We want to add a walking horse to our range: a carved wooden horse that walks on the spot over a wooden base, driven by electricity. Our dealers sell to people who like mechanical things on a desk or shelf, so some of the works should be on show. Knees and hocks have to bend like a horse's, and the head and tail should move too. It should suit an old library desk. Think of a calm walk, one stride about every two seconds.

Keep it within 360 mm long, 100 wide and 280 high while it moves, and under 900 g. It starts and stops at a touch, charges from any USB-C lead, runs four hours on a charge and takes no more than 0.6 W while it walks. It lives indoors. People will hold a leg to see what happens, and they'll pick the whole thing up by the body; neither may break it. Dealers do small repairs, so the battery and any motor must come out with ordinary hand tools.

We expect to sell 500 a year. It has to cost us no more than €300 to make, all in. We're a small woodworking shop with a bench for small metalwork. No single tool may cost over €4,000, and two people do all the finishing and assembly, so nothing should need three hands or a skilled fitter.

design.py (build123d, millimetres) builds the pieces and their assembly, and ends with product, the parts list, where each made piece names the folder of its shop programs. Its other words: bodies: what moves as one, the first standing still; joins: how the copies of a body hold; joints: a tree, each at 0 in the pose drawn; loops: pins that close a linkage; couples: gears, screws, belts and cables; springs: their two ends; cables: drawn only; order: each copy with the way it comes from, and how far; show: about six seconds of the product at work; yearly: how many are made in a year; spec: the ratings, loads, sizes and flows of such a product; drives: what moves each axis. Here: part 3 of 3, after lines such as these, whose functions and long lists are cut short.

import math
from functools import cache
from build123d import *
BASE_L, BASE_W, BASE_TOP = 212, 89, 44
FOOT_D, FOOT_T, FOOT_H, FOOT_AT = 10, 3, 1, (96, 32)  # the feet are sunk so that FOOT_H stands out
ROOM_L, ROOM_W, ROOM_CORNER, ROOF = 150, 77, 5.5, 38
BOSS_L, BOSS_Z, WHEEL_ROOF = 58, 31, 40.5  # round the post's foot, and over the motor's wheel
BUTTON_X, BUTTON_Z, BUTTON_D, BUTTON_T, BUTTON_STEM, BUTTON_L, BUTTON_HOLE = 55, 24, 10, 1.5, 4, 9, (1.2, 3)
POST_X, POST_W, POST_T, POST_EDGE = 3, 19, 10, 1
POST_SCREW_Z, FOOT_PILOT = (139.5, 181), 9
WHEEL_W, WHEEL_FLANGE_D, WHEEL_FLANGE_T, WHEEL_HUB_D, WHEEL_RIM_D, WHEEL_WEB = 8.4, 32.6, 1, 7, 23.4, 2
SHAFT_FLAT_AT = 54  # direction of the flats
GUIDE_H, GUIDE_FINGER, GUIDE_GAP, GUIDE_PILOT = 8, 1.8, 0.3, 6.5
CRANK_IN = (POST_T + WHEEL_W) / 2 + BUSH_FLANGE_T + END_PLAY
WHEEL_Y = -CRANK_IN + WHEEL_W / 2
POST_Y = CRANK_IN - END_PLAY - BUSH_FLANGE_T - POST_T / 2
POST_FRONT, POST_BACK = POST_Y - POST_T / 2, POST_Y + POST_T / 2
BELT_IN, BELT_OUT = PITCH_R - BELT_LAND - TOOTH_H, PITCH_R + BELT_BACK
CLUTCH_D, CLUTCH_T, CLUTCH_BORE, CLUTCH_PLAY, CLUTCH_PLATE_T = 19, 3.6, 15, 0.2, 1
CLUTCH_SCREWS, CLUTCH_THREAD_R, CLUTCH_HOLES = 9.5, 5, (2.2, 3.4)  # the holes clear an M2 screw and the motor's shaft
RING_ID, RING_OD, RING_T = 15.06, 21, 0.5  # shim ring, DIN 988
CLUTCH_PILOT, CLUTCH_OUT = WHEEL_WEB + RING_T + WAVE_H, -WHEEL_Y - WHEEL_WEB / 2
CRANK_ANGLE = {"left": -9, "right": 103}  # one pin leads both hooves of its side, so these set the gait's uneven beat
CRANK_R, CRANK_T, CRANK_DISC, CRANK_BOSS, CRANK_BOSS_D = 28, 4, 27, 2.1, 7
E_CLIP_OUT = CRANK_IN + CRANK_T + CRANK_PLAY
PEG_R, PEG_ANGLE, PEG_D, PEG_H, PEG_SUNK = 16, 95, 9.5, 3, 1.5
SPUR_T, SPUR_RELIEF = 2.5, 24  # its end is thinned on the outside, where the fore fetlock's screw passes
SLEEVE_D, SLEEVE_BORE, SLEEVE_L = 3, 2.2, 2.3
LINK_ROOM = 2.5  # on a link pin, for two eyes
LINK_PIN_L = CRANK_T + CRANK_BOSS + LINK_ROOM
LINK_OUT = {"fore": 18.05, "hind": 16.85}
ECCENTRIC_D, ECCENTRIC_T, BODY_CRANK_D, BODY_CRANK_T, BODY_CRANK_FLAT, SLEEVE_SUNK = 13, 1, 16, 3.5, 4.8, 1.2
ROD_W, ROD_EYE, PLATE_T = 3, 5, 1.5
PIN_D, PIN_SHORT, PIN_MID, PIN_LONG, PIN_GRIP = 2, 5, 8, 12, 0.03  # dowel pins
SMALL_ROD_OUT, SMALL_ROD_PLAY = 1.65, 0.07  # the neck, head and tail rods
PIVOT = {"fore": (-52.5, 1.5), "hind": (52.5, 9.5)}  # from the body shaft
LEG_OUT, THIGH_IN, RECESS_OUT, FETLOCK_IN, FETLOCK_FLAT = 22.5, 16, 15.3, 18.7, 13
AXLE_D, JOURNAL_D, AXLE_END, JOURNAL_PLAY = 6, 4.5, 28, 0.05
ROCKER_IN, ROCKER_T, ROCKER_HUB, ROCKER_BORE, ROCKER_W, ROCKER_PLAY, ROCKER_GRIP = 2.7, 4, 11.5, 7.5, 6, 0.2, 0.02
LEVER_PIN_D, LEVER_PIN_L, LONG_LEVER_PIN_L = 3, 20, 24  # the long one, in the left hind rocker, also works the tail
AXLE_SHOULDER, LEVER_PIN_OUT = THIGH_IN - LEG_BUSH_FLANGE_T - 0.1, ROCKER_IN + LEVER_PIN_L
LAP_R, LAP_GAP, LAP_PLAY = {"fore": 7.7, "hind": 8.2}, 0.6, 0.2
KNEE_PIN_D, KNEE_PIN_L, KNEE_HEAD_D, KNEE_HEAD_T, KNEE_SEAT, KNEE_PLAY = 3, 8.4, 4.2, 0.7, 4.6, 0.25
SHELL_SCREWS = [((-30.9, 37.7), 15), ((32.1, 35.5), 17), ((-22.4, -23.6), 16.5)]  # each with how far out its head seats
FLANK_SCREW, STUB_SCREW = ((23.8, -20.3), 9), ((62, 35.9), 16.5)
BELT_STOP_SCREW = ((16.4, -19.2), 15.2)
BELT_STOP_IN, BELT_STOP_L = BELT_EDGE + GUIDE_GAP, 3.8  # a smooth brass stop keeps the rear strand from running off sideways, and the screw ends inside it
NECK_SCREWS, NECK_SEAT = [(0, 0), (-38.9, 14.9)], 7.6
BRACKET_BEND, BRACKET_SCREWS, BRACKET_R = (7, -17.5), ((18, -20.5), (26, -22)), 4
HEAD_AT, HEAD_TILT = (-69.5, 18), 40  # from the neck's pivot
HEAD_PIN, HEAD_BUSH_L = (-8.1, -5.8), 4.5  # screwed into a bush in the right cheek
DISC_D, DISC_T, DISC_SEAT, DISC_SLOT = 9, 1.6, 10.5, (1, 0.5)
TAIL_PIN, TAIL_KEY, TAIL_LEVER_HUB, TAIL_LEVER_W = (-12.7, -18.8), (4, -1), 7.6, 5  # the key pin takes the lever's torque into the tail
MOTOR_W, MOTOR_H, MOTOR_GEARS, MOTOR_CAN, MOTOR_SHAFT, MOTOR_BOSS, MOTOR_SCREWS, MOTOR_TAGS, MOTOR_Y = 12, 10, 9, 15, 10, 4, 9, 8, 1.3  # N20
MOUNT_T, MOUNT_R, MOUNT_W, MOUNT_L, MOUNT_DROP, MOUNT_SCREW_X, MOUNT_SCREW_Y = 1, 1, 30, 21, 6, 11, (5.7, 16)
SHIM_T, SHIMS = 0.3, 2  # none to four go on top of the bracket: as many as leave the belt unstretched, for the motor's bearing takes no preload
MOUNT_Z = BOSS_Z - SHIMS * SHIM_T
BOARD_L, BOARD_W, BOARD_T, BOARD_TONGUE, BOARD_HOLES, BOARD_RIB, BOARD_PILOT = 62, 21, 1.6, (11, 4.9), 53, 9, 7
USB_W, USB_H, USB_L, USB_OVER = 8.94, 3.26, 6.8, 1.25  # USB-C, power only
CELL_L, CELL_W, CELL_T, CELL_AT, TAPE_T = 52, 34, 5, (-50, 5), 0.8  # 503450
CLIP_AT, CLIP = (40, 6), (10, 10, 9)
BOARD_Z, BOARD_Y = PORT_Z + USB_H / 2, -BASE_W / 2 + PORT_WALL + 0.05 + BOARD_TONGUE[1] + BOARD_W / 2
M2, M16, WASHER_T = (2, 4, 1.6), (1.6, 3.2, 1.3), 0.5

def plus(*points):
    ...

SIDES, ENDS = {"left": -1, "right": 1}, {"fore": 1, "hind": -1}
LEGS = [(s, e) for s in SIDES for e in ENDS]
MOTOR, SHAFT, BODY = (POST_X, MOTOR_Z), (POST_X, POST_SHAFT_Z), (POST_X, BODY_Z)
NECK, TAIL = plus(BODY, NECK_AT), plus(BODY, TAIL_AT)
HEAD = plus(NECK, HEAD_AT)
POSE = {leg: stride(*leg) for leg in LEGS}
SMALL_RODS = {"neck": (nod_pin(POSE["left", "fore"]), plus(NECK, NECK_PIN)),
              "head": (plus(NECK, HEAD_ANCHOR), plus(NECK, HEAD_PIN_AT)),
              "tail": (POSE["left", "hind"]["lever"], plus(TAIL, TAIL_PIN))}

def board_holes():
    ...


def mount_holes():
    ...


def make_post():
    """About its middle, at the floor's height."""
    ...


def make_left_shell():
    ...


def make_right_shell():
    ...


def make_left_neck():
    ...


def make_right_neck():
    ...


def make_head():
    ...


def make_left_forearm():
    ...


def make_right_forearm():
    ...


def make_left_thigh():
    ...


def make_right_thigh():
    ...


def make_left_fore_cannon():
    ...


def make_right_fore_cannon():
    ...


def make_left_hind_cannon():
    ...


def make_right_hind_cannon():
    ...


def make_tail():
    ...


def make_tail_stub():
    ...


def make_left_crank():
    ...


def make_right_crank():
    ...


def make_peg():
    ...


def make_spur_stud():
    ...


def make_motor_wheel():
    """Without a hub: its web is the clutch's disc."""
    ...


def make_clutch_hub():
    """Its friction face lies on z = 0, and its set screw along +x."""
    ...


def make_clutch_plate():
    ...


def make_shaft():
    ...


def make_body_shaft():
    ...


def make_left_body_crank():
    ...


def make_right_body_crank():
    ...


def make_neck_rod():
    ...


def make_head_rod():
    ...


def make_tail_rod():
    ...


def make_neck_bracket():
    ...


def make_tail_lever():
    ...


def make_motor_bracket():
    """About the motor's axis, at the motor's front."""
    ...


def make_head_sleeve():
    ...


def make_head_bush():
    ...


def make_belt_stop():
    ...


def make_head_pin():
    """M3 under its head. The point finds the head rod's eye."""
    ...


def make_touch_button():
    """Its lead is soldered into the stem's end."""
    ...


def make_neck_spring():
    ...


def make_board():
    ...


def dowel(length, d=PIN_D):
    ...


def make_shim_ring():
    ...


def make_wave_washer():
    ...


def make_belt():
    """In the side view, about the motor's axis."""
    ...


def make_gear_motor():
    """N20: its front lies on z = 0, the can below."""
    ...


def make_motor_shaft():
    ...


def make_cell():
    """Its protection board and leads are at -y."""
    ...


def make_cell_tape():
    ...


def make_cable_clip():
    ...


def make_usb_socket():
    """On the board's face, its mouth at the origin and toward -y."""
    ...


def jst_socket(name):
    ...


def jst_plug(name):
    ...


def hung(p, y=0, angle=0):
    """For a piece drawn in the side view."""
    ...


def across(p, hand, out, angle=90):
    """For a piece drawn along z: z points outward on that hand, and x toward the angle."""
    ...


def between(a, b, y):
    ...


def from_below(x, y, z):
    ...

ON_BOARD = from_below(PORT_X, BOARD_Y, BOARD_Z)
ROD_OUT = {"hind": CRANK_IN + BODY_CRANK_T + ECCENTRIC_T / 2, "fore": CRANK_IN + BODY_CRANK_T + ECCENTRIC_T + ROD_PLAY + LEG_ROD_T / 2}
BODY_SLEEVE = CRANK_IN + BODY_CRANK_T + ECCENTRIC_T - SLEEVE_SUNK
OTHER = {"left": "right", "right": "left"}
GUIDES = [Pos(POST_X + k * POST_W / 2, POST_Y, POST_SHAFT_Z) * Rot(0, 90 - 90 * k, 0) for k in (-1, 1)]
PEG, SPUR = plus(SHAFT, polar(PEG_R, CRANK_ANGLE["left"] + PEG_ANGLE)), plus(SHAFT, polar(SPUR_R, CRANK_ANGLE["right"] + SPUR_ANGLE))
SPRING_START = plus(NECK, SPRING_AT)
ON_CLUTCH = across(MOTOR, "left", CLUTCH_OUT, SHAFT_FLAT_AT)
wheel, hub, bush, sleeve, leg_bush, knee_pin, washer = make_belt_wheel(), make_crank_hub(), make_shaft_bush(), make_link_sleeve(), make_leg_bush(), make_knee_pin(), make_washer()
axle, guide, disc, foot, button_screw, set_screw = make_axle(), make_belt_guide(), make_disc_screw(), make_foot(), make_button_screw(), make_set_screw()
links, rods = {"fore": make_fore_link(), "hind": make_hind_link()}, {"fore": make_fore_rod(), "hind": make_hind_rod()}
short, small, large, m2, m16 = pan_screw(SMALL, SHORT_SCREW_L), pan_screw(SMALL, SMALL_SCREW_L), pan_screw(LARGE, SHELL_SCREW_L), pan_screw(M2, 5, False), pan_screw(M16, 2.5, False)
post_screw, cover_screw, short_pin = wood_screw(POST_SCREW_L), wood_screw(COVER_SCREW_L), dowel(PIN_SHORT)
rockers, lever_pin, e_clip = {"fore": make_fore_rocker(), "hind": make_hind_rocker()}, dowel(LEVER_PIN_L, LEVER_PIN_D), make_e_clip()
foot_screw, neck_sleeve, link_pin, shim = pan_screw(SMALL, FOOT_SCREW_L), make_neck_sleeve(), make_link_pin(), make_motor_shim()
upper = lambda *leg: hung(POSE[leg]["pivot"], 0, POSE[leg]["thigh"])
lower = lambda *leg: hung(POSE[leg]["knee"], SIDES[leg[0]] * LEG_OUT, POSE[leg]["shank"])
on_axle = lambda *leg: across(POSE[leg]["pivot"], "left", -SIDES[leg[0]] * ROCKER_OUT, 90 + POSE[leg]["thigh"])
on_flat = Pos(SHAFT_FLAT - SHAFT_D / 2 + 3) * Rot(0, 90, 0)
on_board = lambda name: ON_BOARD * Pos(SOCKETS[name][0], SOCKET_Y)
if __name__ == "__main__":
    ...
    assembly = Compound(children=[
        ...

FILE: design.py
        *[Pos(i * FOOT_AT[0], k * FOOT_AT[1], FOOT_T) * foot for i in (-1, 1) for k in (-1, 1)],  # Rubber foot
        Pos(POST_X, POST_Y) * make_post(),  # Post-1
        *[across(p, hand, out) * bush for p in (SHAFT, BODY) for hand, out in (("left", -POST_FRONT), ("right", POST_BACK))],  # Shaft bush
        *[Pos(POST_X, 0, BOSS_Z - SHIM_T * (n + 1)) * shim for n in range(SHIMS)],  # Motor shim
        hung(MOTOR, MOTOR_Y) * make_motor_bracket(),  # Motor bracket-1
        *[from_below(POST_X + x, y, MOUNT_Z - MOUNT_T) * foot_screw for x, y in mount_holes()[:2]],  # Post foot screw
        *[from_below(POST_X + x, y, MOUNT_Z - MOUNT_T) * short for x, y in mount_holes()[2:]],  # Motor bracket screw
        across(MOTOR, "left", -MOTOR_Y) * make_gear_motor(),  # Gear motor-1
        across(MOTOR, "left", -MOTOR_Y, SHAFT_FLAT_AT) * make_motor_shaft(),  # Gear motor shaft-1
        *[across(plus(MOTOR, (k * MOTOR_SCREWS / 2, 0)), "left", MOUNT_T - MOTOR_Y) * m16 for k in (-1, 1)],  # Motor screw
        ON_CLUTCH * make_clutch_hub(),  # Clutch hub-1
        across(MOTOR, "right", WHEEL_Y, SHAFT_FLAT_AT) * make_motor_wheel(),  # Motor wheel-1
        ON_CLUTCH * Pos(0, 0, WHEEL_WEB) * make_shim_ring(),  # Clutch ring-1
        ON_CLUTCH * Pos(0, 0, WHEEL_WEB + RING_T) * make_wave_washer(),  # Clutch spring-1
        ON_CLUTCH * Pos(0, 0, CLUTCH_PILOT) * make_clutch_plate(),  # Clutch plate-1
        *[ON_CLUTCH * Pos(0, k * CLUTCH_SCREWS / 2, CLUTCH_PILOT + CLUTCH_PLATE_T) * m2 for k in (-1, 1)],  # Clutch screw
        *[across(p, "left", -WHEEL_Y, SHAFT_FLAT_AT) * wheel for p in (SHAFT, BODY)],  # Belt wheel
        across(MOTOR, "left", -WHEEL_Y) * make_belt(),  # Belt-1
        *[place * guide for place in GUIDES],  # Belt guide
        *[place * Pos(BELT_OUT + GUIDE_GAP + GUIDE_FINGER - POST_W / 2) * Rot(0, 90, 0) * cover_screw for place in GUIDES],  # Guide screw
        across(SHAFT, "left", 0, SHAFT_FLAT_AT) * make_shaft(),  # Shaft-1
        across(BODY, "left", 0, SHAFT_FLAT_AT) * make_body_shaft(),  # Body shaft-1
        *[across(SHAFT, s, CRANK_IN, SHAFT_FLAT_AT) * hub for s in SIDES],  # Crank hub
        *[across(SHAFT, s, E_CLIP_OUT, SHAFT_FLAT_AT) * e_clip for s in SIDES],  # Crank clip
        hung(SHAFT, -CRANK_IN, CRANK_ANGLE["left"]) * make_left_crank(),  # Left crank-1
        hung(SHAFT, CRANK_IN, CRANK_ANGLE["right"]) * make_right_crank(),  # Right crank-1
        across(PEG, "left", CRANK_IN + CRANK_T - PEG_SUNK) * make_peg(),  # Crank peg-1
        across(PEG, "left", CRANK_IN + CRANK_T - PEG_SUNK + PEG_H - PIN_SHORT) * short_pin,  # Peg pin-1
        across(SPUR, "left", -CRANK_IN - SPUR_T) * make_spur_stud(),  # Spur stud-1
        across(BODY, "left", CRANK_IN, SHAFT_FLAT_AT) * make_left_body_crank(),  # Left body crank-1
        across(BODY, "right", CRANK_IN, SHAFT_FLAT_AT) * make_right_body_crank(),  # Right body crank-1
        *[across(BODY, s, CRANK_IN + BODY_CRANK_T / 2, SHAFT_FLAT_AT) * on_flat * set_screw for s in SIDES],  # Set screw
        ON_CLUTCH * Pos(0, 0, -CLUTCH_T / 2) * on_flat * set_screw,  # Set screw-3
        *[across(POSE[s, "fore"]["throw"], s, BODY_SLEEVE) * sleeve for s in SIDES],  # Link sleeve
        *[across(POSE[s, e]["fetlock"], OTHER[s], LINK_ROOM - FETLOCK_IN) * m2 for s, e in LEGS],  # Fetlock screw
        *[across(POSE[s, e]["fetlock"], OTHER[s], LINK_ROOM - LINK_PIN_L - FETLOCK_IN) * link_pin for s, e in LEGS],  # Link pin
        *[across(POSE[s, "fore"]["pin"], s, CRANK_IN) * link_pin for s in SIDES],  # Link pin
        *[across(POSE[s, "fore"]["pin"], s, CRANK_IN + LINK_PIN_L) * m2 for s in SIDES],  # Crank screw
        *[across(POSE[s, "fore"]["throw"], s, BODY_SLEEVE + SLEEVE_L) * m2 for s in SIDES],  # Body crank screw
        *[between(POSE[s, "fore"]["fetlock"], POSE[s, "fore"]["pin"], k * LINK_OUT["fore"]) * links["fore"] for s, k in SIDES.items()],  # Fore link
        *[between(POSE[s, "hind"]["pin"], POSE[s, "hind"]["fetlock"], k * LINK_OUT["hind"]) * links["hind"] for s, k in SIDES.items()],  # Hind link
        *[between(POSE[s, "fore"]["throw"], POSE[s, "fore"]["lever"], k * ROD_OUT["fore"]) * rods["fore"] for s, k in SIDES.items()],  # Fore rod
        *[between(POSE[s, "hind"]["throw"], POSE[s, "hind"]["lever"], k * ROD_OUT["hind"]) * rods["hind"] for s, k in SIDES.items()],  # Hind rod
        hung(BODY) * make_left_shell(),  # Left torso shell-1
        hung(BODY) * make_right_shell(),  # Right torso shell-1

        *[across((POST_X, z), "left", -POST_FRONT) * post_screw for z in POST_SCREW_Z],  # Post screw
        *[across(plus(BODY, p), "left", seat) * large for p, seat in SHELL_SCREWS],  # Shell screw
        across(plus(BODY, FLANK_SCREW[0]), "left", FLANK_SCREW[1]) * small,  # Flank screw-1
        *[across(plus(BODY, STUB_SCREW[0]), s, STUB_SCREW[1]) * small for s in SIDES],  # Stub screw
        across(plus(BODY, BELT_STOP_SCREW[0]), "left", BELT_STOP_IN + BELT_STOP_L / 2) * make_belt_stop(),  # Belt stop-1
        across(plus(BODY, BELT_STOP_SCREW[0]), "left", BELT_STOP_SCREW[1]) * m2,  # Belt stop screw-1
        *[across(plus(BODY, p), "left", 0) * axle for p in PIVOT.values()],  # Axle
        upper("left", "fore") * make_left_forearm(),  # Left upper foreleg-1
        upper("left", "hind") * make_left_thigh(),  # Left upper hind leg-1
        upper("right", "fore") * make_right_forearm(),  # Right upper foreleg-1
        upper("right", "hind") * make_right_thigh(),  # Right upper hind leg-1
        lower("left", "fore") * make_left_fore_cannon(),  # Left lower foreleg-1
        lower("left", "hind") * make_left_hind_cannon(),  # Left lower hind leg-1
        lower("right", "fore") * make_right_fore_cannon(),  # Right lower foreleg-1
        lower("right", "hind") * make_right_hind_cannon(),  # Right lower hind leg-1
        *[across(POSE[s, e]["pivot"], s, THIGH_IN) * leg_bush for s, e in LEGS],  # Leg bush
        *[across(POSE[s, e]["pivot"], s, AXLE_END) * button_screw for s, e in LEGS],  # Axle screw
        *[on_axle(s, "fore") * rockers["fore"] for s in SIDES],  # Fore rocker
        *[on_axle(s, "hind") * rockers["hind"] for s in SIDES],  # Hind rocker
        *[across(POSE[s, e]["lever"], s, ROCKER_IN) * lever_pin for s, e in LEGS if (s, e) != ("left", "hind")],  # Lever pin
        across(SMALL_RODS["tail"][0], "left", LEVER_PIN_OUT - LONG_LEVER_PIN_L) * dowel(LONG_LEVER_PIN_L, LEVER_PIN_D),  # Long lever pin-1
        across(SMALL_RODS["neck"][0], "left", ROCKER_IN + ROCKER_T - PIN_MID) * dowel(PIN_MID),  # Rocker pin-1
        *[across(POSE[s, e]["knee"], s, LEG_OUT - KNEE_SEAT) * knee_pin for s, e in LEGS],  # Knee pin
        *[across(POSE[s, e]["knee"], s, LEG_OUT - WASHER_T / 2) * washer for s, e in LEGS],  # Knee washer
        *[across(POSE[s, e]["knee"], s, LEG_OUT - KNEE_SEAT + KNEE_PIN_L) * m2 for s, e in LEGS],  # Knee screw
        across(NECK, "left", 0) * make_neck_bracket(),  # Neck bracket-1
        *[across(plus(NECK, p), "left", PLATE_T / 2) * short for p in BRACKET_SCREWS],  # Neck bracket screw
        *[across(p, "left", -PIN_SHORT / 2) * short_pin for p in (SMALL_RODS["head"][0], SMALL_RODS["tail"][1])],  # Rod pin
        hung(NECK) * make_left_neck(),  # Left neck half-1
        hung(NECK) * make_right_neck(),  # Right neck half-1
        *[across(plus(NECK, p), "left", 0) * neck_sleeve for p in NECK_SCREWS],  # Neck sleeve
        *[across(plus(NECK, p), s, NECK_SEAT) * button_screw for p in NECK_SCREWS for s in SIDES],  # Neck screw
        across(SMALL_RODS["neck"][1], "left", -PIN_LONG / 2) * dowel(PIN_LONG),  # Neck pin-1
        hung(SPRING_START) * Rot(0, 90, 0) * make_neck_spring(),  # Neck spring-1
        between(*SMALL_RODS["neck"], -SMALL_ROD_OUT) * make_neck_rod(),  # Neck rod-1
        between(*SMALL_RODS["head"], -SMALL_ROD_OUT) * make_head_rod(),  # Head rod-1
        between(*SMALL_RODS["tail"], -SMALL_ROD_OUT) * make_tail_rod(),  # Tail rod-1
        hung(HEAD, 0, HEAD_TILT) * make_head(),  # Head-1
        across(HEAD, "left", 0) * make_head_sleeve(),  # Head sleeve-1
        *[across(HEAD, s, DISC_SEAT, 130) * disc for s in SIDES],  # Disc screw
        across(SMALL_RODS["head"][1], "right", DISC_SEAT - HEAD_BUSH_L / 2) * make_head_bush(),  # Head bush-1
        across(SMALL_RODS["head"][1], "right", DISC_SEAT, 130) * make_head_pin(),  # Head pin-1
        hung(TAIL) * make_tail_stub(),  # Tail stub-1
        hung(TAIL) * make_tail(),  # Tail-1
        across(TAIL, "left", 0) * make_tail_lever(),  # Tail lever-1
        across(plus(TAIL, TAIL_KEY), "left", PLATE_T / 2 - PIN_SHORT) * short_pin,  # Tail key pin-1
        across(TAIL, "left", -KNEE_PIN_L / 2) * knee_pin,  # Knee pin-5
        across(TAIL, "left", PLATE_T / 2 + (LAP_GAP - WASHER_T) / 2) * washer,  # Knee washer-5
        across(TAIL, "left", KNEE_PIN_L / 2) * m2,  # Knee screw-5
        ON_BOARD * Pos(0, 0, -BOARD_T) * make_board(),  # Board-1
        *[from_below(x, y, BOARD_Z) * short for x, y in board_holes()],  # Board screw
        ON_BOARD * Pos(0, -BOARD_W / 2 - BOARD_TONGUE[1] - USB_OVER) * make_usb_socket(),  # USB-C socket-1
        on_board("cell") * jst_socket("cell"),  # Cell socket-1
        on_board("motor") * jst_socket("motor"),  # Motor socket-1
        on_board("button") * jst_socket("button"),  # Button socket-1
        on_board("cell") * jst_plug("cell"),  # Cell plug-1
        on_board("motor") * jst_plug("motor"),  # Motor plug-1
        on_board("button") * jst_plug("button"),  # Button plug-1
        Pos(*CELL_AT, ROOF) * make_cell_tape(),  # Cell tape-1
        Pos(*CELL_AT, ROOF - TAPE_T) * make_cell(),  # Cell-1
        Pos(*CLIP_AT, ROOF) * make_cable_clip(),  # Cable clip-1
        across((BUTTON_X, BUTTON_Z), "right", BASE_W / 2 - BUTTON_T) * make_touch_button(),  # Touch button-1
    ])
